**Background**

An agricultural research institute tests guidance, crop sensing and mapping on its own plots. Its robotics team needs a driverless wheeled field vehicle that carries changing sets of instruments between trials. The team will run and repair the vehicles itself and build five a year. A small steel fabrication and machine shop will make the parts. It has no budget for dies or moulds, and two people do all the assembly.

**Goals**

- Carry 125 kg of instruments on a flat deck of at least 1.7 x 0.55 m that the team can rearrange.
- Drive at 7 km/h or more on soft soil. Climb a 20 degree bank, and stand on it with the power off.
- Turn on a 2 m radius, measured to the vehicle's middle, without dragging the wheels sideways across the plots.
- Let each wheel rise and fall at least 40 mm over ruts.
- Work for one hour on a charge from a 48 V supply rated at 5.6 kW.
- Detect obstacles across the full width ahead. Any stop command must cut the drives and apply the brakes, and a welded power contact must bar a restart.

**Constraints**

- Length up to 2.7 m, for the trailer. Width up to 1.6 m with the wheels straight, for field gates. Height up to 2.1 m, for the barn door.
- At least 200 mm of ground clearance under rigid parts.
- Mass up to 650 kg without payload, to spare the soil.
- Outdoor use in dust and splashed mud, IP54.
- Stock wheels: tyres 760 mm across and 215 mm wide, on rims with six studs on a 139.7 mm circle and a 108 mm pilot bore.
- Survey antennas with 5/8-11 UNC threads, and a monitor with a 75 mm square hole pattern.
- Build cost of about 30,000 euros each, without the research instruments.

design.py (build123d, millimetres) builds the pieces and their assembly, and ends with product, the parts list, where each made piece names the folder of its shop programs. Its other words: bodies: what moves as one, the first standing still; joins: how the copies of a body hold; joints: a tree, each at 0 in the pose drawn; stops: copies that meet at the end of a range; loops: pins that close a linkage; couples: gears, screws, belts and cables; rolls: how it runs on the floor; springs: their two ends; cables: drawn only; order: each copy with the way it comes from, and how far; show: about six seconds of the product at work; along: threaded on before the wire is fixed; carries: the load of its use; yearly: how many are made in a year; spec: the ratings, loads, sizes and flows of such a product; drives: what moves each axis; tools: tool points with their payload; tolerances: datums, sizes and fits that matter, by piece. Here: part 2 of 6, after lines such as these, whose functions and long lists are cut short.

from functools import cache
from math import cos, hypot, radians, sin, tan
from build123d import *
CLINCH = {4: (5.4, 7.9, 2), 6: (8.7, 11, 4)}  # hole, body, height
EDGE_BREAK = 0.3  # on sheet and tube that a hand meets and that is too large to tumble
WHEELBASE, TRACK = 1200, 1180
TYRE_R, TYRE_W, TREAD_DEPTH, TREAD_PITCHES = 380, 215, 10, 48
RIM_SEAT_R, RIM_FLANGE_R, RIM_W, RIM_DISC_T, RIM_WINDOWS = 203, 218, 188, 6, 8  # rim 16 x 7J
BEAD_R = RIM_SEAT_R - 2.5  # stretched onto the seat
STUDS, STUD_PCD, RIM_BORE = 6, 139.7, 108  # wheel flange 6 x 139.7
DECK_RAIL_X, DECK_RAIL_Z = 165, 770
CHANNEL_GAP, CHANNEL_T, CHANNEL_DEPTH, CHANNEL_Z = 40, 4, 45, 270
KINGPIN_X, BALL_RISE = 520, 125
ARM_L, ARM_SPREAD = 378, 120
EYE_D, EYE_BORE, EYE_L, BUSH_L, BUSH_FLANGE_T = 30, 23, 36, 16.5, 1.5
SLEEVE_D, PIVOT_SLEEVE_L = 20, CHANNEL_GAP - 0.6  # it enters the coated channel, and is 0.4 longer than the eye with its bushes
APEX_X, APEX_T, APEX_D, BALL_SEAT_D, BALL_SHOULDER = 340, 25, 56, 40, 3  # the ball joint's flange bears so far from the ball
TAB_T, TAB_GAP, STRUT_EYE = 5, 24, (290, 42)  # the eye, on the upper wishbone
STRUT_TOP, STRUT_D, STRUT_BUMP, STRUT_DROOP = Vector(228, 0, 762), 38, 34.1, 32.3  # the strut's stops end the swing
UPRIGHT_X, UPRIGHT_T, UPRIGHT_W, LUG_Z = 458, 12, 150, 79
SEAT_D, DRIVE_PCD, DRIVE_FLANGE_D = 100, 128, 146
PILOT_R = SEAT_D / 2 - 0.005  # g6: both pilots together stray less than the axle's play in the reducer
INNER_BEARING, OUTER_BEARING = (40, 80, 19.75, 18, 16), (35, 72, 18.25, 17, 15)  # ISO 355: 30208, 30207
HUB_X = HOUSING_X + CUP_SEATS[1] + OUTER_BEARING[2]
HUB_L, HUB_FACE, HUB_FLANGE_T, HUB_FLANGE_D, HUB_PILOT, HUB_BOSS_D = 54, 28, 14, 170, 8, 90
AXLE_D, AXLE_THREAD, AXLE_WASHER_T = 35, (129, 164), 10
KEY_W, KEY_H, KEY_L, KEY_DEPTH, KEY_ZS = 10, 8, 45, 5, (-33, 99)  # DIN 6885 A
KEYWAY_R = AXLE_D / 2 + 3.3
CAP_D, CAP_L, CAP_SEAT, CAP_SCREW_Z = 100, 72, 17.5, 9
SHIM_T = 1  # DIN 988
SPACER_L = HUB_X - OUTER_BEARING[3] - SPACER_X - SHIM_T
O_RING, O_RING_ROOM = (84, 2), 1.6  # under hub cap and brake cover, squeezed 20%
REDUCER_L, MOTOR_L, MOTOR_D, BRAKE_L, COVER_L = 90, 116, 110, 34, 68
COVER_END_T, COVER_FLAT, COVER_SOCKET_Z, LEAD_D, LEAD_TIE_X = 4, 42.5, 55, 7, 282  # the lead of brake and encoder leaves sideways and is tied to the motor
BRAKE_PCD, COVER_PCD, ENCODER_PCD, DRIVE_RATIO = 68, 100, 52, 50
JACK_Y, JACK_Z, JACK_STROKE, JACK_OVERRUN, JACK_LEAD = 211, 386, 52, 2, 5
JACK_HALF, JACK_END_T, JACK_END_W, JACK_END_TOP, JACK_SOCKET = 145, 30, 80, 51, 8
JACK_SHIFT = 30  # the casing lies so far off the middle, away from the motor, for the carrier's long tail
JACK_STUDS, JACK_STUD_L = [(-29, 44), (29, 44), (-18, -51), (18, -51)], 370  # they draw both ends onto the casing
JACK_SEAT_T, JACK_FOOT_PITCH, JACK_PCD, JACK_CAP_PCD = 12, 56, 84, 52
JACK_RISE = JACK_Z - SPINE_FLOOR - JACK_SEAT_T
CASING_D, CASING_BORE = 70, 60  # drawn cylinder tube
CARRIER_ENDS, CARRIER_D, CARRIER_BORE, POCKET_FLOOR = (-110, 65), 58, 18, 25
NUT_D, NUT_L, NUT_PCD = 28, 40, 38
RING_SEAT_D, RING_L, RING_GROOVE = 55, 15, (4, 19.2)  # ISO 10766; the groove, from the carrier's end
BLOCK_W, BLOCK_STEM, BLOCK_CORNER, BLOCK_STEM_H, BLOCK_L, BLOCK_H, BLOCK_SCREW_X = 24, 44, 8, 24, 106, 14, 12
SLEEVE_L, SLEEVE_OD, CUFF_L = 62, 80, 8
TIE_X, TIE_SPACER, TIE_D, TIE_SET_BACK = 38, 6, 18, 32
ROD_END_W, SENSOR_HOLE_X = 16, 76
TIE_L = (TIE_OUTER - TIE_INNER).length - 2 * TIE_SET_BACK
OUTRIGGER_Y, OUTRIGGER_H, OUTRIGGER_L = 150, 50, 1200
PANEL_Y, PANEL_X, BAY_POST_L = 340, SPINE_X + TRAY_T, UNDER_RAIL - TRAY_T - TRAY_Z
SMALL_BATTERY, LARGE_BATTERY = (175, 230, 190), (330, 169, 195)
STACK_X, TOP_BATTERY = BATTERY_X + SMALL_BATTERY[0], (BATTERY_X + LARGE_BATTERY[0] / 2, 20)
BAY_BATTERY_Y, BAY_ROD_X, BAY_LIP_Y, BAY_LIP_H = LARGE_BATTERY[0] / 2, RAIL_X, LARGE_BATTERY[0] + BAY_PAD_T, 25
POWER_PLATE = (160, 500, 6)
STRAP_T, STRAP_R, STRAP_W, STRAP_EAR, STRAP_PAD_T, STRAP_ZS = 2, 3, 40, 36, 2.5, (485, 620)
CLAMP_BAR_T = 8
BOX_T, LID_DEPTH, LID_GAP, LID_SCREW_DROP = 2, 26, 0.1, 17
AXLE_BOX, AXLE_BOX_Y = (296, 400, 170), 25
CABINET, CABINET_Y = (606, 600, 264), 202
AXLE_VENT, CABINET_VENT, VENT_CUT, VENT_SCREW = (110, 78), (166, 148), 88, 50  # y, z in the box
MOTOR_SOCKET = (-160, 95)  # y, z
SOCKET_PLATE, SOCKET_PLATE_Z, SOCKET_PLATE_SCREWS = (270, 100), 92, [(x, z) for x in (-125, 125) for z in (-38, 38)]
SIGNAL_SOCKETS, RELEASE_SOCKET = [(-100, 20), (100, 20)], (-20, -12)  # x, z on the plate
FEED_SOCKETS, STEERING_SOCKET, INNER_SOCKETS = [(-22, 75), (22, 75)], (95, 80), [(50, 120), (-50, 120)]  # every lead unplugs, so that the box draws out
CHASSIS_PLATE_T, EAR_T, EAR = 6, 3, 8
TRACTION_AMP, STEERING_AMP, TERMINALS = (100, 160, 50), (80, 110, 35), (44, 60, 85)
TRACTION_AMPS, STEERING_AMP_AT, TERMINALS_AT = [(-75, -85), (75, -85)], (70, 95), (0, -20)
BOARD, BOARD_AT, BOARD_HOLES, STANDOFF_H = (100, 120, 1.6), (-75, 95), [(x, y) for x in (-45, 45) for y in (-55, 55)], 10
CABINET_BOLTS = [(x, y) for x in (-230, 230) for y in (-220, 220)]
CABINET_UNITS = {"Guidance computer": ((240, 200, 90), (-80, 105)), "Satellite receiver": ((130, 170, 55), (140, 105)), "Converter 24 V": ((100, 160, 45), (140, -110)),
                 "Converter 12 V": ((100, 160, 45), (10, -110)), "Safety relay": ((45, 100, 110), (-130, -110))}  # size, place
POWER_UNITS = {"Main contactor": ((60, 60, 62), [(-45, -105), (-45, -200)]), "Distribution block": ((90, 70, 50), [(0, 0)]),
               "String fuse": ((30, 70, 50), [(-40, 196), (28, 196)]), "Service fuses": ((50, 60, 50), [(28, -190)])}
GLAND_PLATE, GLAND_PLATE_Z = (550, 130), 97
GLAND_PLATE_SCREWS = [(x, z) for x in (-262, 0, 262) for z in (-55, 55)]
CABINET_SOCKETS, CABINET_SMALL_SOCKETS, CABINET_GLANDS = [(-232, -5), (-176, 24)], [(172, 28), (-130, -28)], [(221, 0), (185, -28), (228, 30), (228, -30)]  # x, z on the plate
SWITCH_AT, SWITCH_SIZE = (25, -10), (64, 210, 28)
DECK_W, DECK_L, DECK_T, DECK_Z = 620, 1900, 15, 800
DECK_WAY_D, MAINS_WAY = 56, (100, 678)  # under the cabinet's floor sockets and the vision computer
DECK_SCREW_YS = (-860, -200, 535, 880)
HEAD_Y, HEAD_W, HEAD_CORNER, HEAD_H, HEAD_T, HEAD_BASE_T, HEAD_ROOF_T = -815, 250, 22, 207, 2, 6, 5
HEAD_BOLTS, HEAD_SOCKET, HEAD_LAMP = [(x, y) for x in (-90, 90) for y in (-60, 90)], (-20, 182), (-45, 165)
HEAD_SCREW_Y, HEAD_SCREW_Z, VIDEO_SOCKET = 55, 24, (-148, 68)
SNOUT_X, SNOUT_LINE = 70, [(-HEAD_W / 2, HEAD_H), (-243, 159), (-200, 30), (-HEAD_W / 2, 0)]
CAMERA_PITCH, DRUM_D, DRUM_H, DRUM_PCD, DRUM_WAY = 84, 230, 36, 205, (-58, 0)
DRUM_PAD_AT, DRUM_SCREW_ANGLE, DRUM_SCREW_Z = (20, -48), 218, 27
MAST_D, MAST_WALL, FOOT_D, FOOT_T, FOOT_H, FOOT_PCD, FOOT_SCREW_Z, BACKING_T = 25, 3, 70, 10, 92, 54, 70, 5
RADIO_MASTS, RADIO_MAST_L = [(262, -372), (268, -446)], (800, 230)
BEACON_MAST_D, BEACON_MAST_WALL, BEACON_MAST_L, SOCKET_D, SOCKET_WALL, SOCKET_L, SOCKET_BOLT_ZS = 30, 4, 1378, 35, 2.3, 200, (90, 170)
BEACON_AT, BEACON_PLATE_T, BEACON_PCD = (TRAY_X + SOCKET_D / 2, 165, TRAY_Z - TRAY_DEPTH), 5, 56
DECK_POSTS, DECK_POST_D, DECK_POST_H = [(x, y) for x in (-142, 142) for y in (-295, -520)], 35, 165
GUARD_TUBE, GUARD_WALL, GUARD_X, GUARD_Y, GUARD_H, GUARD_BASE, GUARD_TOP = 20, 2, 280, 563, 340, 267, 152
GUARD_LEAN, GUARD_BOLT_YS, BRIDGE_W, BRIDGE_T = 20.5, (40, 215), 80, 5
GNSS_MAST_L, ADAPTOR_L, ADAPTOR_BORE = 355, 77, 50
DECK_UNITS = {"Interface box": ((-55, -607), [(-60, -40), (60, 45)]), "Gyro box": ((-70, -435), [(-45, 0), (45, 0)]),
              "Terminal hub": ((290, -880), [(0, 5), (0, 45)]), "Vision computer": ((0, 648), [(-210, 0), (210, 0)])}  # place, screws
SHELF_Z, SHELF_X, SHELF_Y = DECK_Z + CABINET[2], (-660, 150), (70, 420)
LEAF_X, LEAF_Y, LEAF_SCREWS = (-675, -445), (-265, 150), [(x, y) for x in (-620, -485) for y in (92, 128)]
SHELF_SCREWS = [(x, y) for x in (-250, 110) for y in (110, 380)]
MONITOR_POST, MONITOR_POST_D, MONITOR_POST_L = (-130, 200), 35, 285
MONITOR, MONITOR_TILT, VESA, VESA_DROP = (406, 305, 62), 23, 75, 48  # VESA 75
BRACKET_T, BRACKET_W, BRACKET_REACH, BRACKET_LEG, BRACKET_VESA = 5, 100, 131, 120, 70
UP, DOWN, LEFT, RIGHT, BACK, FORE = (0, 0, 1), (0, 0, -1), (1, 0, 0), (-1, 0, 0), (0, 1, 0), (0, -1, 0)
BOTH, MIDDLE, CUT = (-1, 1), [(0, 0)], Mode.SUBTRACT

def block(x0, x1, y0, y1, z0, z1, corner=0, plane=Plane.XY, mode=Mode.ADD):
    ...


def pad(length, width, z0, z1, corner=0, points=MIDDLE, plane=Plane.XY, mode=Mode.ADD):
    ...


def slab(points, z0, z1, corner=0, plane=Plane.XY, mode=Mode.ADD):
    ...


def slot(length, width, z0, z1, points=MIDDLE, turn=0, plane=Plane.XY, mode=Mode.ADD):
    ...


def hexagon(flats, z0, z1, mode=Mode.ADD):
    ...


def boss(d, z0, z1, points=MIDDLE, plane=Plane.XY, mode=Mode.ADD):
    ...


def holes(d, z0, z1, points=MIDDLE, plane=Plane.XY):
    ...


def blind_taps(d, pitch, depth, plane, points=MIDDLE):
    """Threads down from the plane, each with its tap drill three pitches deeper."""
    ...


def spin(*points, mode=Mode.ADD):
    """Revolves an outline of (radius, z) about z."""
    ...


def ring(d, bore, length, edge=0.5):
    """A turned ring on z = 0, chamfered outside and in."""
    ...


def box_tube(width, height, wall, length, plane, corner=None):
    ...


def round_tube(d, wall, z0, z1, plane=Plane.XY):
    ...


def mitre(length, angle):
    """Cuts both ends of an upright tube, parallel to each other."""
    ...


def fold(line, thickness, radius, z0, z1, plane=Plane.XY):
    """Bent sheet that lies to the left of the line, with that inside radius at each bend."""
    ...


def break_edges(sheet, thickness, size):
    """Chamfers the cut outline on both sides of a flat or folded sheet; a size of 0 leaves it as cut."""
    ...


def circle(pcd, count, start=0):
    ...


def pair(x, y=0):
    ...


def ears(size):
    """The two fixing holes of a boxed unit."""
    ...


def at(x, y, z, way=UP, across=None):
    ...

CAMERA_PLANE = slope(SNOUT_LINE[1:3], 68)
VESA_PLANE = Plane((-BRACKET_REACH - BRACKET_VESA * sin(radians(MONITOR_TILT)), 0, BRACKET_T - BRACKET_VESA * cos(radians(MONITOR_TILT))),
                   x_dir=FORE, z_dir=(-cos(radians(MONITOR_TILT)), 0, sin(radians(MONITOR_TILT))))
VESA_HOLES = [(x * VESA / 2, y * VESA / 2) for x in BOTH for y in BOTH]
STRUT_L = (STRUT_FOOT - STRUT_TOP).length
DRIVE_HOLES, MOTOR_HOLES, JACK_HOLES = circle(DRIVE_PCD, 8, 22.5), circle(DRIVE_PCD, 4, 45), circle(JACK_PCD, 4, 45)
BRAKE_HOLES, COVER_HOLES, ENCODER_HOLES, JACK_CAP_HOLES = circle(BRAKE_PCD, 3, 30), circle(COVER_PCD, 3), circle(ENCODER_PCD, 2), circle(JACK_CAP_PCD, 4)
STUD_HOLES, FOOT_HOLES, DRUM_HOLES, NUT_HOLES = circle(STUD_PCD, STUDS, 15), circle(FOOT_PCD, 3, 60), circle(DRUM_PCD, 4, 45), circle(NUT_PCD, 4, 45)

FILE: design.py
@cache
def make_bearing_spacer():
    """Shims of 0.7 to 2, chosen on assembly, make it up for 0.05 of end play; the axle nut, at 200 N m, clamps hub and cones solid"""
    with BuildPart() as spacer:
        ring(47, INNER_BEARING[0] + 0.2, SPACER_L, 0.3)
    return spacer.part


@cache
def make_hub():
    bore, back, pilot, nose = AXLE_D / 2, HUB_FACE - HUB_FLANGE_T, RIM_BORE / 2 - 0.1, HUB_BOSS_D / 2 - 0.05
    ledge = HUB_L - O_RING_ROOM
    with BuildPart() as hub:
        spin((bore + 1, 0), (24, 0), (25, 2), (25, back), (HUB_FLANGE_D / 2, back), (HUB_FLANGE_D / 2, HUB_FACE), (pilot, HUB_FACE), (pilot, HUB_FACE + HUB_PILOT - 1),
             (pilot - 1, HUB_FACE + HUB_PILOT), (nose, HUB_FACE + HUB_PILOT), (nose, ledge - 0.5), (nose - 0.5, ledge), (O_RING[0] / 2, ledge), (O_RING[0] / 2, HUB_L),
             (bore + 1, HUB_L), (bore, HUB_L - 1), (bore, 1))
        holes(13, back, HUB_FACE, STUD_HOLES)
        block(0, KEYWAY_R, -KEY_W / 2, KEY_W / 2, 0, HUB_L, mode=CUT)
    return hub.part


@cache
def make_axle_washer():
    with BuildPart() as washer:
        ring(55, 21, AXLE_WASHER_T)
    return washer.part


@cache
def make_hub_cap():
    r, seat = CAP_D / 2, HUB_BOSS_D / 2
    with BuildPart() as cap:
        spin((seat + 1, 0), (r, 0), (r, 46), (r - 3, 49), (r - 3, CAP_L), (0, CAP_L), (0, CAP_L - 6), (40, CAP_L - 6), (40, CAP_SEAT), (seat, CAP_SEAT), (seat, 1))
        fillet(cap.edges().filter_by(GeomType.CIRCLE).sort_by(Axis.Z)[-1], 8)
        holes(5, -r, r, [(0, CAP_SCREW_Z)], Plane.XZ)  # two set screws
    return cap.part

@cache
def make_brake_cover():
    floor = COVER_L - COVER_END_T
    with BuildPart() as cover:
        spin((42, O_RING_ROOM), (44.4, O_RING_ROOM), (44.4, 0), (MOTOR_D / 2, 0), (MOTOR_D / 2, 4), (45, 4), (45, COVER_L - 1), (44, COVER_L), (0, COVER_L), (0, floor), (35, floor), (35, 40), (42, 40))
        holes(4.5, 0, 4, COVER_HOLES)
        block(-20, 20, COVER_FLAT, 46, 2 * COVER_SOCKET_Z - COVER_L, COVER_L, mode=CUT)
        holes(16, -COVER_FLAT, 0, [(0, COVER_SOCKET_Z)], Plane.XZ)  # M16 x 1.5 for the socket
    return cover.part


# Steering jack: its own z is the screw's axis, its y points up

@cache
def make_jack_casing():
    """The slot's ends are the hard stops. Its inner edges are rounded by hand, for the guide rings to pass"""
    half = JACK_HALF + JACK_SOCKET
    with BuildPart() as casing:
        round_tube(CASING_D, (CASING_D - CASING_BORE) / 2, -half, half)
        pad(BLOCK_W + 0.4, BLOCK_STEM + 2 * (JACK_STROKE + JACK_OVERRUN), -CASING_D, 0, BLOCK_CORNER, [(0, JACK_SHIFT)], Plane.XZ, CUT)
    return casing.part


@cache
def make_jack_end():
    w, top = JACK_END_W / 2, JACK_END_TOP
    with BuildPart() as end:
        slab([(-w, -JACK_RISE), (w, -JACK_RISE), (w, top - 7), (w - 7, top), (7 - w, top), (-w, top - 7)], 0, JACK_END_T)
        holes(CASING_D + 0.2, 0, JACK_SOCKET)
        holes(25, 0, JACK_END_T)
        holes(32, JACK_END_T - 16, JACK_END_T)  # H7, for a 3201 or a 6201
        blind_taps(5, 0.8, 12, Plane.XY.offset(JACK_END_T), JACK_HOLES + JACK_CAP_HOLES)
        blind_taps(8, 1.25, 16, Plane.XZ.offset(JACK_RISE), pair(JACK_FOOT_PITCH / 2, JACK_END_T / 2))
        holes(6.6, 0, JACK_END_T, JACK_STUDS)
    return end.part


@cache
def make_jack_cap():
    with BuildPart() as cap:
        spin((13, 0), (34, 0), (34, 6), (18, 6), (18, 17), (17, 18), (0, 18), (0, 14), (13, 14))
        holes(5.5, 0, 6, JACK_CAP_HOLES)
    return cap.part


@cache
def make_nut_carrier():
    """Its guide rings lie 152 apart, twice the tie rods' height over the screw; the ball nut sits in its tail."""
    (tail, nose), r, seat, bore, nut = CARRIER_ENDS, CARRIER_D / 2, RING_SEAT_D / 2, CARRIER_BORE / 2, NUT_D / 2
    end = [(r - 1, 0), (r, 2), (r, RING_GROOVE[0]), (seat, RING_GROOVE[0]), (seat, RING_GROOVE[1]), (r, RING_GROOVE[1])]
    with BuildPart() as carrier:
        spin((bore, nose), *[(x, nose - z) for x, z in end], *[(x, tail + z) for x, z in end[::-1]], (nut + 0.5, tail), (nut, tail + 0.5), (nut, tail + NUT_L + 2), (bore, tail + NUT_L + 2))
        pad(BLOCK_W + 0.1, BLOCK_STEM + 0.1, -r, -POCKET_FLOOR, BLOCK_CORNER, plane=Plane.XZ, mode=CUT)  # keys the steering block
        holes(10, -POCKET_FLOOR, 0, [(0, s * BLOCK_SCREW_X) for s in BOTH], Plane.XZ)
        blind_taps(5, 0.8, 12, Plane.YX.offset(-tail), NUT_HOLES)
    return carrier.part


@cache
def make_steering_block():
    """Its two screws, class 10.9 at 65 N m, keep the foot shut up to 500 N m; the jack's peak gives 310."""
    with BuildPart() as part:
        pad(BLOCK_STEM, BLOCK_W, 0, BLOCK_STEM_H, BLOCK_CORNER)
        slot(BLOCK_L, BLOCK_W + 6, BLOCK_STEM_H, BLOCK_STEM_H + BLOCK_H)
        holes(10.5, 0, BLOCK_STEM_H + BLOCK_H, pair(BLOCK_SCREW_X))
        holes(12, BLOCK_STEM_H, BLOCK_STEM_H + BLOCK_H, pair(TIE_X))
    return part.part


@cache
def make_jack_sleeve():
    with BuildPart() as sleeve:
        ring(SLEEVE_OD, CASING_D + 0.6, SLEEVE_L)
        pad(BLOCK_W + 0.2, BLOCK_STEM + 0.2, -SLEEVE_OD, 0, BLOCK_CORNER, [(0, SLEEVE_L / 2)], Plane.XZ, CUT)
        holes(5, 0, SLEEVE_OD, [(0, SLEEVE_L / 2)], Plane.XZ)  # for the magnet's insert
    return sleeve.part


@cache
def make_tie_rod():
    with BuildPart() as rod:
        boss(TIE_D, 0, TIE_L)
        for end in (Plane.XY.offset(TIE_L), Plane.YX):
            blind_taps(12, 1.75, 28, end)
    return rod.part


@cache
def make_tie_spacer():
    """Its bolt, class 10.9 at 95 N m, clamps it with 45 kN: 610 MPa on the tempered nose. The foot stays shut up to 170 N m; the jack's peak gives 84."""
    with BuildPart() as spacer:
        spin((6.05, 0), (12.5, 0), (12.5, 2), (7.75, TIE_SPACER - 0.5), (7.75, TIE_SPACER), (6.05, TIE_SPACER))
    return spacer.part


# Battery fixings

LOWER_STRAP = (STACK_X + SMALL_BATTERY[0] - PANEL_X, SMALL_BATTERY[1] / 2 + STRAP_PAD_T)
UPPER_STRAP = (TOP_BATTERY[0] + LARGE_BATTERY[0] / 2 - PANEL_X, LARGE_BATTERY[1] / 2 + STRAP_PAD_T)


def strap_line(reach, half, out=0):
    """Round a battery from ear to ear, so far off it."""
    side = [(out, half + STRAP_EAR), (out, half + out), (reach + out, half + out)]
    return side + [(x, -y) for x, y in side[::-1]]


def battery_strap(reach, half):
    with BuildPart() as strap:
        fold(strap_line(reach, half), STRAP_T, STRAP_R, -STRAP_W / 2, STRAP_W / 2)
        holes(7, 0, STRAP_T, pair(half + STRAP_EAR - 12), Plane.YZ)
    return strap.part


@cache
def make_lower_strap():
    return battery_strap(*LOWER_STRAP)


@cache
def make_upper_strap():
    return battery_strap(*UPPER_STRAP)


@cache
def make_clamp_bar(edge=EDGE_BREAK):
    with BuildPart() as bar:
        pad(25, 2 * OUTRIGGER_Y + 26, 0, CLAMP_BAR_T, 5)
        holes(6.6, 0, CLAMP_BAR_T, [(0, s * OUTRIGGER_Y) for s in BOTH])
        break_edges(bar, CLAMP_BAR_T, edge)
    return bar.part


def unit_holes(size, places):
    return [(x + a, y + b) for x, y in places for a, b in ears(size)]


POWER_SCREWS = [p for size, places in POWER_UNITS.values() for p in unit_holes(size, places)]
AMPLIFIER_SCREWS = unit_holes(TRACTION_AMP, TRACTION_AMPS) + unit_holes(STEERING_AMP, [STEERING_AMP_AT]) + unit_holes(TERMINALS, [TERMINALS_AT])
CABINET_SCREWS = [p for size, place in CABINET_UNITS.values() for p in unit_holes(size, [place])]
STANDOFFS = [(BOARD_AT[0] + x, BOARD_AT[1] + y) for x, y in BOARD_HOLES]
BOX_BOLTS = [(0, s * ARM_SPREAD - AXLE_BOX_Y) for s in BOTH]


@cache
def make_power_plate():
    """Clamps the two batteries in the spine and carries fuses and contactors"""
    with BuildPart() as plate:
        pad(*POWER_PLATE[:2], -POWER_PLATE[2], 0, 8)
        pad(2 * BAY_ROD_X + 20, 50, -POWER_PLATE[2], 0, 8)
        holes(7, -POWER_PLATE[2], 0, pair(BAY_ROD_X))
        holes(4, -POWER_PLATE[2], 0, POWER_SCREWS)
    return plate.part


# Boxes: a folded trough, two welded ends and a lid. Their plates and grilles are bedded on sealant

def lid_screws(size):
    """y and z, on both sides."""
    return pair(size[1] / 2 - 30, size[2] - LID_SCREW_DROP)


def vent_screws(y, z):
    return [(y + s * VENT_SCREW, z + s * VENT_SCREW) for s in BOTH]


def trough(size, vent):
    x, y, z = size[0] / 2, size[1] / 2 - BOX_T, size[2] - 2 * BOX_T
    fold([(-x, z), (-x, 0), (x, 0), (x, z)], BOX_T, BOX_T, -y, y, Plane.XZ)
    pad(VENT_CUT, VENT_CUT, -x, x, 4, [vent], Plane.YZ, CUT)
    holes(CLINCH[4][0], -x, x, lid_screws(size) + vent_screws(*vent), Plane.YZ)


def end_wall(size):
    block(-size[0] / 2, size[0] / 2, 0, size[2] - 2 * BOX_T, -BOX_T / 2, BOX_T / 2, 2 * BOX_T, Plane.XZ)


def box_lid(size):
    x, y, top = size[0] / 2 + LID_GAP + BOX_T, size[1] / 2 + 0.5 + BOX_T, size[2]
    with BuildPart() as lid:
        fold([(x, -LID_DEPTH), (x, 0), (-x, 0), (-x, -LID_DEPTH)], BOX_T, BOX_T, 5 - y, y - 5, Plane.XZ)
        fold([(y, -LID_DEPTH), (y, 0), (-y, 0), (-y, -LID_DEPTH)], BOX_T, BOX_T, 5 - x, x - 5, Plane.YZ)
        holes(4.5, -x, x, [(a, z - top) for a, z in lid_screws(size)], Plane.YZ)
    return lid.part


@cache
def make_axle_box():
    with BuildPart() as box:
        trough(AXLE_BOX, AXLE_VENT)
        holes(25.3, -AXLE_BOX[0], AXLE_BOX[0], [MOTOR_SOCKET], Plane.YZ)
        holes(8, 0, BOX_T, BOX_BOLTS)
    return box.part


@cache
def make_axle_box_outer_end():
    face = Plane.XZ.shift_origin((0, 0, SOCKET_PLATE_Z))
    with BuildPart() as wall:
        end_wall(AXLE_BOX)
        pad(SOCKET_PLATE[0] - 38, SOCKET_PLATE[1] - 30, -BOX_T, BOX_T, 4, plane=face, mode=CUT)
        holes(CLINCH[4][0], -BOX_T, BOX_T, SOCKET_PLATE_SCREWS, face)
    return wall.part


@cache
def make_socket_plate():
    with BuildPart() as plate:
        pad(*SOCKET_PLATE, 0, BOX_T, 14)
        holes(4.5, 0, BOX_T, SOCKET_PLATE_SCREWS)
        holes(16.3, 0, BOX_T, SIGNAL_SOCKETS + [RELEASE_SOCKET])
    return plate.part


@cache
def make_axle_box_inner_end():
    with BuildPart() as wall:
        end_wall(AXLE_BOX)
        holes(25.3, -BOX_T, BOX_T, FEED_SOCKETS + [STEERING_SOCKET], Plane.XZ)
        holes(16.3, -BOX_T, BOX_T, INNER_SOCKETS, Plane.XZ)
    return wall.part


@cache
def make_axle_box_lid():
    return box_lid(AXLE_BOX)


@cache
def make_amplifier_plate():
    """Spreads the amplifiers' heat into the box and the frame"""
    with BuildPart() as plate:
        pad(AXLE_BOX[0] - 36, AXLE_BOX[1] - 24, 0, CHASSIS_PLATE_T, 8)
        holes(6, 0, CHASSIS_PLATE_T, BOX_BOLTS)
        holes(4, 0, CHASSIS_PLATE_T, AMPLIFIER_SCREWS)
        holes(3, 0, CHASSIS_PLATE_T, STANDOFFS)
    return plate.part


@cache
def make_axle_controller():
    with BuildPart() as board:
        pad(*BOARD[:2], 0, BOARD[2])
        holes(3.2, 0, BOARD[2], BOARD_HOLES)
    return board.part


@cache
def make_cabinet():
    with BuildPart() as box:
        trough(CABINET, CABINET_VENT)
        holes(7, 0, BOX_T, CABINET_BOLTS)
        holes(25.3, 0, BOX_T, CABINET_WAYS)
    return box.part


CABINET_WAYS, CABINET_REAR_GLANDS = pair(40, -266), [(-240, 200), (-200, 200), (0, 200), (240, 200)]


@cache
def make_cabinet_front(edge=EDGE_BREAK):
    face = Plane.XZ.shift_origin((0, 0, GLAND_PLATE_Z))
    with BuildPart() as wall:
        end_wall(CABINET)
        pad(GLAND_PLATE[0] - 44, GLAND_PLATE[1] - 38, -BOX_T, BOX_T, 6, plane=face, mode=CUT)
        holes(CLINCH[4][0], -BOX_T, BOX_T, GLAND_PLATE_SCREWS, face)
        break_edges(wall, BOX_T, edge)
    return wall.part


@cache
def make_cabinet_back(edge=EDGE_BREAK):
    with BuildPart() as wall:
        end_wall(CABINET)
        holes(16.3, -BOX_T, BOX_T, CABINET_REAR_GLANDS, Plane.XZ)
        break_edges(wall, BOX_T, edge)
    return wall.part


SWITCH_SCREWS = [(SWITCH_AT[0] + b, SWITCH_AT[1]) for _, b in ears(SWITCH_SIZE)]


@cache
def make_gland_plate(edge=EDGE_BREAK):
    with BuildPart() as plate:
        pad(*GLAND_PLATE, 0, BOX_T, 14)
        holes(4.5, 0, BOX_T, GLAND_PLATE_SCREWS)
        holes(25.3, 0, BOX_T, CABINET_SOCKETS)
        holes(16.3, 0, BOX_T, CABINET_SMALL_SOCKETS + CABINET_GLANDS + [SWITCH_AT])
        holes(CLINCH[4][0], 0, BOX_T, SWITCH_SCREWS)
        break_edges(plate, BOX_T, edge)
    return plate.part


@cache
def make_cabinet_lid(edge=EDGE_BREAK):
    with BuildPart() as lid:
        add(box_lid(CABINET))
        holes(4.5, -BOX_T, 0, [(x, y - CABINET_Y) for x, y in SHELF_SCREWS])
        holes(11, -BOX_T, 0, [(MONITOR_POST[0], MONITOR_POST[1] - CABINET_Y)])
        break_edges(lid, BOX_T, edge)
    return lid.part


@cache
def make_cabinet_plate():
    with BuildPart() as plate:
        pad(500, 480, 0, CHASSIS_PLATE_T, 8)
        holes(6, 0, CHASSIS_PLATE_T, CABINET_BOLTS)
        holes(4, 0, CHASSIS_PLATE_T, CABINET_SCREWS)
    return plate.part


# Deck, shelf and monitor stand

GUARD_BOLTS = [(s * GUARD_X, GUARD_Y + y) for s in BOTH for y in GUARD_BOLT_YS]
DECK_BOLTS = [*[(x, CABINET_Y + y) for x, y in CABINET_BOLTS], *[(x, HEAD_Y + y) for x, y in HEAD_BOLTS], *DECK_POSTS,
              *[(x + a, y + b) for (x, y), screws in DECK_UNITS.values() for a, b in screws]]
FOOT_BOLTS = [(x + a, y + b) for x, y in RADIO_MASTS for a, b in FOOT_HOLES]
DECK_SCREWS = [(s * DECK_RAIL_X, y) for s in BOTH for y in DECK_SCREW_YS]
DECK_WAYS = [(x, CABINET_Y + y) for x, y in CABINET_WAYS] + [MAINS_WAY]


@cache
def make_deck():
    with BuildPart() as deck:
        pad(DECK_W, DECK_L, -DECK_T, 0, 6)
        holes(7, -DECK_T, 0, DECK_BOLTS + FOOT_BOLTS + DECK_SCREWS + GUARD_BOLTS)
        holes(DECK_WAY_D, -DECK_T, 0, DECK_WAYS)
    return deck.part


@cache
def make_shelf():
    with BuildPart() as shelf:
        block(*SHELF_X, *SHELF_Y, 0, DECK_T, 3)
        holes(3, 0, 12, SHELF_SCREWS + LEAF_SCREWS)
        holes(11, 0, DECK_T, [MONITOR_POST])
    return shelf.part


@cache
def make_shelf_leaf():
    with BuildPart() as leaf:
        block(*LEAF_X, *LEAF_Y, -DECK_T, 0, 3)
        holes(4.5, -DECK_T, 0, LEAF_SCREWS)
    return leaf.part


@cache
def make_monitor_post():
    with BuildPart() as post:
        boss(MONITOR_POST_D, 0, MONITOR_POST_L)
        chamfer(post.edges().filter_by(GeomType.CIRCLE), 0.5)
        for end in (Plane.XY.offset(MONITOR_POST_L), Plane.YX):
            blind_taps(10, 1.5, 22, end)
    return post.part


@cache
def make_monitor_bracket():
    tilt = radians(MONITOR_TILT)
    with BuildPart() as bracket:
        fold([(25, BRACKET_T), (-BRACKET_REACH, BRACKET_T), (-BRACKET_REACH - BRACKET_LEG * sin(tilt), BRACKET_T - BRACKET_LEG * cos(tilt))], BRACKET_T, 8, -BRACKET_W / 2, BRACKET_W / 2, Plane.XZ)
        for s in BOTH:
            slab([(25, s * 20), (25, s * BRACKET_W / 2), (30 - BRACKET_REACH, s * BRACKET_W / 2)], 0, BRACKET_T, mode=CUT)
        holes(10.5, 0, BRACKET_T)
        holes(4.5, -BRACKET_T, 0, VESA_HOLES, VESA_PLANE)
    return bracket.part


@cache
def make_deck_post():
    """One of four pillars for an instrument plate; the pin on top locates it."""
    r = DECK_POST_D / 2
    with BuildPart() as post:
        spin((0, 0), (r - 0.5, 0), (r, 0.5), (r, DECK_POST_H - 1), (r - 1, DECK_POST_H), (5, DECK_POST_H), (5, DECK_POST_H + 17), (4, DECK_POST_H + 18), (0, DECK_POST_H + 18))
        blind_taps(6, 1, 14, Plane.YX)
    return post.part


# Sensor head

HEAD_SIDE = [(SNOUT_X, -HEAD_W / 2), (HEAD_W / 2 - HEAD_CORNER, -HEAD_W / 2), (HEAD_W / 2, HEAD_CORNER - HEAD_W / 2),
             (HEAD_W / 2, HEAD_W / 2 - HEAD_CORNER), (HEAD_W / 2 - HEAD_CORNER, HEAD_W / 2), (SNOUT_X, HEAD_W / 2)]
HEAD_SCREWS = [at(HEAD_W / 2, -HEAD_SCREW_Y, HEAD_SCREW_Z, LEFT), at((HEAD_W - HEAD_CORNER) / 2, (HEAD_W - HEAD_CORNER) / 2, HEAD_SCREW_Z, (1, 1, 0))]  # in the side, in a corner


@cache
def make_head_base():
    with BuildPart() as base:
        pad(HEAD_W + 6, HEAD_W + 6, -HEAD_BASE_T, 0, 8)
        holes(6, -HEAD_BASE_T, 0, HEAD_BOLTS)
    return base.part


@cache
def make_head_side():
    with BuildPart() as side:
        fold(HEAD_SIDE, HEAD_T, 4, 0, HEAD_H)
        holes(16.3, 0, HEAD_W, [*pair(*HEAD_SOCKET), (-HEAD_LAMP[0], HEAD_LAMP[1])], Plane.YZ)
        for screw in HEAD_SCREWS:
            holes(CLINCH[4][0], -HEAD_T, 0, plane=Plane(screw))
    return side.part


@cache
def make_head_back():
    with BuildPart() as back:
        block(-SNOUT_X, SNOUT_X, -HEAD_T, 0, 0, HEAD_H)
    return back.part


@cache
def make_head_roof():
    with BuildPart() as roof:
        slab(HEAD_SIDE[1:5] + [(-x, -y) for x, y in HEAD_SIDE[1:5]], 0, HEAD_ROOF_T, 6)
        holes(180, 0, HEAD_ROOF_T)  # hand hole
        holes(5, 0, HEAD_ROOF_T, DRUM_HOLES)
    return roof.part


@cache
def make_snout():
    with BuildPart() as snout:
        fold([(-HEAD_W / 2 - 1, HEAD_H), *SNOUT_LINE[1:3], (-HEAD_W / 2 - 1, 0.5)], HEAD_T, 2, -SNOUT_X, SNOUT_X, Plane.YZ)
        pad(38, 84, -HEAD_T, 0, 3, plane=CAMERA_PLANE, mode=CUT)
        holes(6.6, -HEAD_T, 0, pair(CAMERA_PITCH / 2), CAMERA_PLANE)
    return snout.part


@cache
def make_snout_cheek():
    with BuildPart() as cheek:
        slab(SNOUT_LINE, -HEAD_T / 2, HEAD_T / 2, plane=Plane.YZ)
        holes(12.2, -HEAD_T, HEAD_T, [VIDEO_SOCKET], Plane.YZ)
    return cheek.part


DRUM_SIDE = Rot(0, 0, DRUM_SCREW_ANGLE) * at(DRUM_D / 2, 0, DRUM_SCREW_Z, LEFT)


@cache
def make_head_drum():
    r = DRUM_D / 2
    with BuildPart() as drum:
        spin((90, 0), (r, 0), (r, DRUM_H - 1), (r - 1, DRUM_H), (8.25, DRUM_H), (8.25, DRUM_H - 8), (90, DRUM_H - 8))
        holes(5.5, 0, DRUM_H, DRUM_HOLES)
        holes(14, 0, DRUM_H, [DRUM_WAY])  # for the antenna's lead
        blind_taps(5, 0.8, 12, Plane(DRUM_SIDE))
    return drum.part


# Masts and rear guard

@cache
def make_mast_foot():
    bore = MAST_D / 2 + 0.1
    with BuildPart() as foot:
        spin((bore, 0), (FOOT_D / 2, 0), (FOOT_D / 2, FOOT_T), (19, FOOT_T), (19, FOOT_H - 1), (18, FOOT_H), (bore + 1, FOOT_H), (bore, FOOT_H - 1))
        holes(6, 0, FOOT_T, FOOT_HOLES)
        holes(6, 0, FOOT_D, [(0, FOOT_SCREW_Z)], Plane.YZ)
    return foot.part


@cache
def make_backing_plate():
    """Spreads a mast's pull under the plywood"""
    with BuildPart() as plate:
        boss(FOOT_D + 2, 0, BACKING_T)
        holes(6.6, 0, BACKING_T, FOOT_HOLES)
    return plate.part


def mast(length):
    with BuildPart() as tube:
        round_tube(MAST_D, MAST_WALL, 0, length)
    return tube.part


@cache
def make_radio_mast():
    return mast(RADIO_MAST_L[0])


@cache
def make_network_mast():
    return mast(RADIO_MAST_L[1])


@cache
def make_antenna_mast():
    return mast(GNSS_MAST_L)


@cache
def make_antenna_adaptor():
    bore, stud = MAST_D / 2 + 0.1, 15.875 / 2  # 5/8-11 UNC, the surveyor's mount
    with BuildPart() as adaptor:
        spin((bore + 1, 0), (18, 0), (19, 1), (19, ADAPTOR_L), (6, ADAPTOR_L), (6, ADAPTOR_L + 5), (stud, ADAPTOR_L + 5), (stud, ADAPTOR_L + 16), (stud - 2, ADAPTOR_L + 18),
             (0, ADAPTOR_L + 18), (0, ADAPTOR_BORE), (bore, ADAPTOR_BORE), (bore, 1))
        holes(6, 0, FOOT_D, [(0, ADAPTOR_BORE / 2)], Plane.YZ)
    return adaptor.part


@cache
def make_beacon_mast():
    with BuildPart() as tube:
        round_tube(BEACON_MAST_D, BEACON_MAST_WALL, 0, BEACON_MAST_L)
        holes(6.6, -SOCKET_D, SOCKET_D, [(0, z) for z in SOCKET_BOLT_ZS], Plane.YZ)
    return tube.part


@cache
def make_beacon_plate():
    with BuildPart() as plate:
        block(-45, 45, -140, 55, 0, BEACON_PLATE_T, 10)
        holes(16, 0, BEACON_PLATE_T)
        holes(6.6, 0, BEACON_PLATE_T, circle(BEACON_PCD, 2))
    return plate.part


GUARD_RISE = GUARD_H - 2 * GUARD_TUBE


def guard_tube(length, plane):
    box_tube(GUARD_TUBE, GUARD_TUBE, GUARD_WALL, length, plane)


@cache
def make_guard_sill():
    with BuildPart() as sill:
        guard_tube(GUARD_BASE, Plane.XZ)
        holes(7, -GUARD_TUBE, GUARD_TUBE, [(0, y - GUARD_BASE / 2) for y in GUARD_BOLT_YS])
    return sill.part


@cache
def make_guard_post():
    with BuildPart() as post:
        guard_tube(GUARD_RISE, Plane.XY)
        holes(3, 0, GUARD_TUBE, [(0, -120)], Plane.XZ)  # vent
    return post.part


@cache
def make_guard_brace():
    with BuildPart() as brace:
        guard_tube(2 * GUARD_RISE, Plane.XY)
        mitre(GUARD_RISE / cos(radians(GUARD_LEAN)), GUARD_LEAN)
        holes(3, 0, GUARD_TUBE, [(0, -120)], Plane.XZ)  # vent
    return brace.part


@cache
def make_guard_top():
    with BuildPart() as top:
        guard_tube(GUARD_TOP, Plane.XZ)
    return top.part


@cache
def make_guard_rail():
    with BuildPart() as rail:
        guard_tube(2 * GUARD_X - GUARD_TUBE, Plane.YZ)
        holes(3, -GUARD_TUBE, 0, [(200, 0)])  # vent
    return rail.part


GNSS_Y = WHEELBASE / 2 + 15


@cache
def make_guard_bridge():
    with BuildPart() as bridge:
        block(-BRIDGE_W / 2, BRIDGE_W / 2, GUARD_Y + 5 - GNSS_Y, GUARD_Y + GUARD_TOP - 5 - GNSS_Y, 0, BRIDGE_T, 4)
        holes(6.6, 0, BRIDGE_T, FOOT_HOLES)
    return bridge.part


# Bought: wheels

def tread_pitch():
    """Three slanted blocks on the crown and a lug on each shoulder."""
    w, pitch = TYRE_W / 2, 360 / TREAD_PITCHES
    with BuildPart() as lugs:
        for z, drop, slant, shift in ((-43, 1.5, 22, 0.1), (0, 0.7, -22, 0.6), (43, 1.5, 22, 0.1)):
            with Locations(Rot(0, 0, 180 + shift * pitch) * Pos(TYRE_R - drop - 8, 0, z) * Rot(slant, 0, 0)):
                Box(16, 36, 30)
        for s in BOTH:
            with BuildSketch(Plane.XZ.rotated((0, 0, 0.24 * pitch))) as shoulder:
                Polygon(*[(r, s * z) for r, z in ((TYRE_R - 14, 69), (TYRE_R - 3, 69), (TYRE_R - 8, w - 23), (TYRE_R - 22, w - 13), (335, w - 8), (335, w - 16))], align=None)
            revolve(shoulder.sketch, Axis.Z, 0.72 * pitch)
    return lugs.part


@cache
def make_tyre():
    w, root, lugs = TYRE_W / 2, TYRE_R - TREAD_DEPTH, tread_pitch()
    bead, shoulder = (RIM_FLANGE_R + 1, RIM_W / 2 - 5), (330, w - 9)
    with BuildPart() as tyre:
        with BuildSketch(Plane.XZ):
            with BuildLine():
                ThreePointArc(bead, (280, w - 2), shoulder)
                Polyline(shoulder, (root - 8, w - 25), (root, 66), (root, 0), (root - 14, 0), (root - 16, 66), (325, w - 20), (260, w - 16), (BEAD_R, bead[1] - 17), (BEAD_R, bead[1]), bead)
            make_face()
            mirror(about=Plane.XZ)
        revolve(axis=Axis.Z)
        with PolarLocations(0, TREAD_PITCHES):
            add(lugs)
    return tyre.part


RIM_FACE = HUB_X + HUB_FACE - TRACK / 2
VALVE_AT = (190, 0, 62)


@cache
def make_rim():
    w, face = RIM_W / 2, RIM_FACE + RIM_DISC_T
    with BuildPart() as rim:
        spin((RIM_FLANGE_R, w - 5), (RIM_FLANGE_R, w + 2), (212, w + 3), (207, w), (199, w - 3), (198, 66), (196, 62), (184, 62), (177, 52), (176, -40), (198, -56), (199, 3 - w), (207, -w),
             (RIM_FLANGE_R, -w - 2), (RIM_FLANGE_R, 5 - w), (RIM_SEAT_R, 5 - w), (RIM_SEAT_R, -54), (180, -37), (181, 50), (186, 58), (200, 58), (RIM_SEAT_R, 65), (RIM_SEAT_R, w - 5))
        spin((RIM_BORE / 2, RIM_FACE), (88, RIM_FACE), (98, 18), (160, 26), (170, 20), (178, 0), (178, 18), (172, 26), (162, 31), (94, 23), (85, face), (RIM_BORE / 2, face))
        with BuildSketch(Plane.XY.offset(12)):
            with PolarLocations(0, RIM_WINDOWS, 22.5):
                add(rim_window())
        extrude(amount=24, mode=CUT)
        holes(14, RIM_FACE, face, STUD_HOLES)
        holes(8, 54, VALVE_AT[2], [VALVE_AT[:2]])
    return rim.part


def rim_window():
    with BuildSketch() as window:
        Polygon((101, 0), (151, -31), (151, 31), align=None)
        fillet(window.vertices(), 4)
    return window.sketch


@cache
def make_tyre_valve():
    with BuildPart() as valve:
        spin((0, -4), (4, -4), (4, 0), (6, 0), (4, 18), (4, 24), (5, 24), (5, 34), (0, 34))
    return valve.part


@cache
def make_wheel_stud():
    with BuildPart() as stud:
        spin((0, 4), (9, 4), (9, 0), (6.52, 0), (6.52, -12), (6, -13), (6, -43), (5, -44), (0, -44))
    return stud.part


@cache
def make_wheel_nut():
    with BuildPart() as nut:
        hexagon(19, 0, 22)
        spin((0, -1.5), (6.3, -1.5), (7, 0), (9, 22), (8, 26), (0, 26))
        holes(12, -2, 26)
    return nut.part


# Bought: wheel drive

def raceway(size, z):
    bore, od = size[:2]
    return bore / 2 + 0.31 * (od - bore) + z / 4


@cache
def make_bearing_cup(size):
    with BuildPart() as cup:
        spin((raceway(size, 0) + 0.03, 0), (size[1] / 2 - 1, 0), (size[1] / 2, 1), (size[1] / 2, size[4]), (raceway(size, size[4]) + 0.03, size[4]))
    return cup.part


@cache
def make_bearing_cone(size):
    """The inner ring with the envelope of its rollers."""
    r, back, front = size[0] / 2, size[2], size[2] - size[3]
    with BuildPart() as cone:
        spin((r, front), (r + 5, front), (r + 5, front + 2), (raceway(size, front + 1), front + 1), (raceway(size, back - 5), back - 5), (r + 10, back - 3), (r + 10, back), (r + 1, back), (r, back - 1))
    return cone.part


@cache
def make_bearing_shim():
    with BuildPart() as shim:
        boss(50, 0, SHIM_T)
        holes(INNER_BEARING[0] + 0.1, 0, SHIM_T)
    return shim.part


@cache
def make_hub_seal():
    with BuildPart() as seal:
        spin((26.5, 0), (36, 0), (36, 8), (33, 8), (33, 2.5), (27.5, 2.5), (27.5, 7.5), (26.5, 7.5), (25, 5.8), (26.5, 2.2), (25, 0.8))
    return seal.part


@cache
def make_o_ring():
    with BuildPart() as seal:
        Torus(sum(O_RING) / 2, O_RING[1] / 2)
    return seal.part


@cache
def make_key():
    with BuildPart() as key:
        slot(KEY_L, KEY_W, 0, KEY_H)
    return key.part


@cache
def make_reducer_case():
    flange, pilot = DRIVE_FLANGE_D / 2, PILOT_R
    with BuildPart() as case:
        spin((30, 5), (pilot - 1, 5), (pilot, 4), (pilot, 0), (flange, 0), (flange, -16), (58, -16), (58, 12 - REDUCER_L), (71, 12 - REDUCER_L), (71, -REDUCER_L), (40, -REDUCER_L),
             (40, 3 - REDUCER_L), (15, 3 - REDUCER_L), (15, -85), (19, -85), (19, -80), (15, -80), (15, -78), (50, -78), (50, -30), (30, -30), (30, -22), (38, -22), (38, -4), (30, -4))
        holes(8, -16, 0, DRIVE_HOLES)
        holes(6, -REDUCER_L, 12 - REDUCER_L, MOTOR_HOLES)
    return case.part


@cache
def make_reducer_carrier():
    """Hollow output shaft with its bearing, carrier and both rows of planets."""
    with BuildPart() as carrier:
        spin((AXLE_D / 2, 14), (29.95, 14), (29.95, -4.05), (37.9, -4.05), (37.9, -21.95), (29.95, -21.95), (29.95, -34), (45, -34), (45, -44), (0, -44), (0, -38), (AXLE_D / 2, -38))
        block(0, KEYWAY_R, -KEY_W / 2, KEY_W / 2, -38, 14, mode=CUT)
        for d, z0, z1 in ((12, -76, -44), (36, -62, -45), (36, -76, -65)):
            boss(d, z0, z1, circle(63, 3))
    return carrier.part


@cache
def make_reducer_sun():
    with BuildPart() as sun:
        spin((7, -86), (14.95, -86), (14.95, -84.95), (18.9, -84.95), (18.9, -80.05), (14.95, -80.05), (14.95, -78), (13, -78), (13, -46), (0, -46), (0, -58), (7, -58))
        block(0, 9.3, -2.5, 2.5, -86, -58, mode=CUT)
    return sun.part


MOTOR_TERMINAL = (0, -84, -36)


@cache
def make_motor_stator():
    r = MOTOR_D / 2
    with BuildPart() as stator:
        spin((8.55, 2.5), (39.98, 2.5), (39.98, 0), (71, 0), (71, -8), (r, -8), (r, -90), (r - 1, -91), (r, -92), (r, -MOTOR_L), (8.55, -MOTOR_L), (8.55, -104), (29, -104), (29, -12), (8.55, -12))
        pad(36, 36, r - 6, r + 12, 4, [(0, MOTOR_TERMINAL[2])], Plane.XZ)
        boss(24, r, -MOTOR_TERMINAL[1], [(0, MOTOR_TERMINAL[2])], Plane.XZ)
        holes(6.6, -8, 0, MOTOR_HOLES)
        holes(4, -MOTOR_L, 10 - MOTOR_L, BRAKE_HOLES + COVER_HOLES)
    return stator.part


@cache
def make_motor_rotor():
    """Magnet rotor and shaft, with its two keys."""
    with BuildPart() as rotor:
        spin((0, 30), (7, 30), (7, 3), (8.5, 3), (8.5, -16), (28, -16), (28, -98), (8.5, -98), (8.5, -MOTOR_L), (6, -MOTOR_L), (6, -164), (0, -164))
        slot(20, 5, 4, 9, [(0, 17)], 90, Plane.YZ)
        slot(14, 4, 3, 7.5, [(0, -MOTOR_L - 12)], 90, Plane.YZ)
    return rotor.part


@cache
def make_brake_body():
    with BuildPart() as body:
        spin((12, 0), (40, 0), (40, -BRAKE_L), (12, -BRAKE_L), (12, -9.2), (29, -9.2), (29, -3), (12, -3))
        holes(4.5, -BRAKE_L, 0, BRAKE_HOLES)
        holes(3, -BRAKE_L, 8 - BRAKE_L, ENCODER_HOLES)
    return body.part


@cache
def make_brake_disc():
    with BuildPart() as disc:
        spin((6, -3.1), (28, -3.1), (28, -9.1), (11, -9.1), (11, -21), (6, -21))
        block(0, 7.8, -2, 2, -21, 0, mode=CUT)
    return disc.part


@cache
def make_encoder_body():
    with BuildPart() as body:
        slot(ENCODER_PCD + 8, 10, -2, 0)
        boss(44, -16, 0)
        holes(36, -12, -4)
        holes(16.2, -14.5, 0)
        block(-9, 9, 6, 18, -27, -16, 1)  # terminals for the encoder and the brake
        holes(3.4, -2, 0, ENCODER_HOLES)
    return body.part


@cache
def make_encoder_disc():
    with BuildPart() as disc:
        spin((6.02, -1), (8, -1), (8, -7), (17, -7), (17, -8), (8, -8), (8, -14), (6.02, -14))
    return disc.part


# Bought: suspension and steering

STUD_RISE = BALL_RISE - LUG_Z - UPRIGHT_T


@cache
def make_pivot_bush():
    """Two to an eye; their flanges take the thrust of drive and brake."""
    r, bore, flange, end = EYE_BORE / 2 + 0.04, SLEEVE_D / 2, EYE_D / 2 - 0.05, BUSH_FLANGE_T - BUSH_L
    with BuildPart() as bush:
        spin((bore, end), (r - 0.7, end), (r, end + 1.2), (r, 0), (flange, 0), (flange, BUSH_FLANGE_T - 0.5), (flange - 0.5, BUSH_FLANGE_T), (bore + 0.5, BUSH_FLANGE_T), (bore, BUSH_FLANGE_T - 0.5))
    return bush.part


CIRCLIP_GROOVE, CIRCLIP_T = 37.5, 1.75  # DIN 471, 40


@cache
def make_ball_joint():
    r, groove, top = BALL_SEAT_D / 2 + 0.025, CIRCLIP_GROOVE / 2, APEX_T / 2
    with BuildPart() as housing:
        spin((0, -7), (20, -7), (23, -5), (23, -BALL_SHOULDER), (r, -BALL_SHOULDER), (r, top), (groove, top), (groove, top + CIRCLIP_T + 0.1), (r - 0.1, top + CIRCLIP_T + 0.1),
             (r - 0.1, 17.5), (r - 2, 19), (0, 19))
        Sphere(13.04, mode=CUT)
    return housing.part


@cache
def make_circlip():
    lugs = pair(5.5, -CIRCLIP_GROOVE / 2 - 2)
    with BuildPart() as clip:
        boss(CIRCLIP_GROOVE + 7, 0, CIRCLIP_T, [(0, 0.9)])
        boss(7, 0, CIRCLIP_T, lugs)
        holes(CIRCLIP_GROOVE, 0, CIRCLIP_T)
        block(-2.8, 2.8, -CIRCLIP_GROOVE, 0, 0, CIRCLIP_T, mode=CUT)
        holes(2.5, 0, CIRCLIP_T, lugs)
    return clip.part

@cache
def make_ball_stud():
    with BuildPart() as stud:
        Sphere(13)
        spin((0, -5), (7, -5), (7, -18), (9, -26), (12, -28), (12, -STUD_RISE), (6, -STUD_RISE), (6, -STUD_RISE - 28), (5, -STUD_RISE - 29), (0, -STUD_RISE - 29))
    return stud.part


@cache
def make_ball_boot():
    with BuildPart() as boot:
        spin((9, -26), (14, -25), (18, -19), (17, -13), (15, -11), (14, -12), (16, -18), (13, -23), (8.5, -24))
    return boot.part


STRUT_HEAD_L, STRUT_BARREL_L, STRUT_PISTON = 88, 200, 145


@cache
def make_strut_head():
    r = STRUT_D / 2
    with BuildPart() as head:
        spin((0, 8), (12, 8), (r, 18), (r, STRUT_HEAD_L), (15, STRUT_HEAD_L), (15, 24), (0, 24))
        boss(28, -13, 13, plane=Plane.XZ)
        boss(16, -CHANNEL_GAP / 2 + 0.35, CHANNEL_GAP / 2 - 0.35, plane=Plane.XZ)
        holes(10.1, -CHANNEL_GAP, CHANNEL_GAP, plane=Plane.XZ)
    return head.part


@cache
def make_strut_barrel():
    r, top, bottom = STRUT_D / 2, STRUT_PISTON - 5 - STRUT_BUMP, STRUT_PISTON + 5 + STRUT_DROOP
    with BuildPart() as barrel:
        spin((5, STRUT_HEAD_L), (r, STRUT_HEAD_L), (r, STRUT_BARREL_L - 14), (r + 1.5, STRUT_BARREL_L - 14), (r + 1.5, STRUT_BARREL_L - 4), (r - 2, STRUT_BARREL_L),
             (12.55, STRUT_BARREL_L), (12.55, bottom), (16, bottom), (16, top), (5, top))
    return barrel.part


@cache
def make_strut_rod():
    with BuildPart() as rod:
        spin((0, STRUT_PISTON - 5), (15.95, STRUT_PISTON - 5), (15.95, STRUT_PISTON + 5), (12.5, STRUT_PISTON + 5), (12.5, STRUT_L - 32), (9, STRUT_L - 26), (9, STRUT_L - 8), (0, STRUT_L - 8))
        boss(26, -TAB_GAP / 2 + 0.2, TAB_GAP / 2 - 0.2, [(0, STRUT_L)], Plane.XZ)
        holes(10.1, -TAB_GAP, TAB_GAP, [(0, STRUT_L)], Plane.XZ)
    return rod.part


@cache
def make_rod_end():
    """ISO 12240-4, series K; the shank points along x."""
    with BuildPart() as body:
        boss(32, -6, 6)
        boss(12, 14, 54, plane=Plane.YZ)
        Sphere(11.15, mode=CUT)
    return body.part


@cache
def make_rod_end_ball():
    with BuildPart() as ball:
        Sphere(11.11)
        Box(30, 30, ROD_END_W, mode=Mode.INTERSECT)
        holes(12, -ROD_END_W, ROD_END_W)
    return ball.part


JACK_SHOULDER = JACK_HALF + JACK_END_T - 16
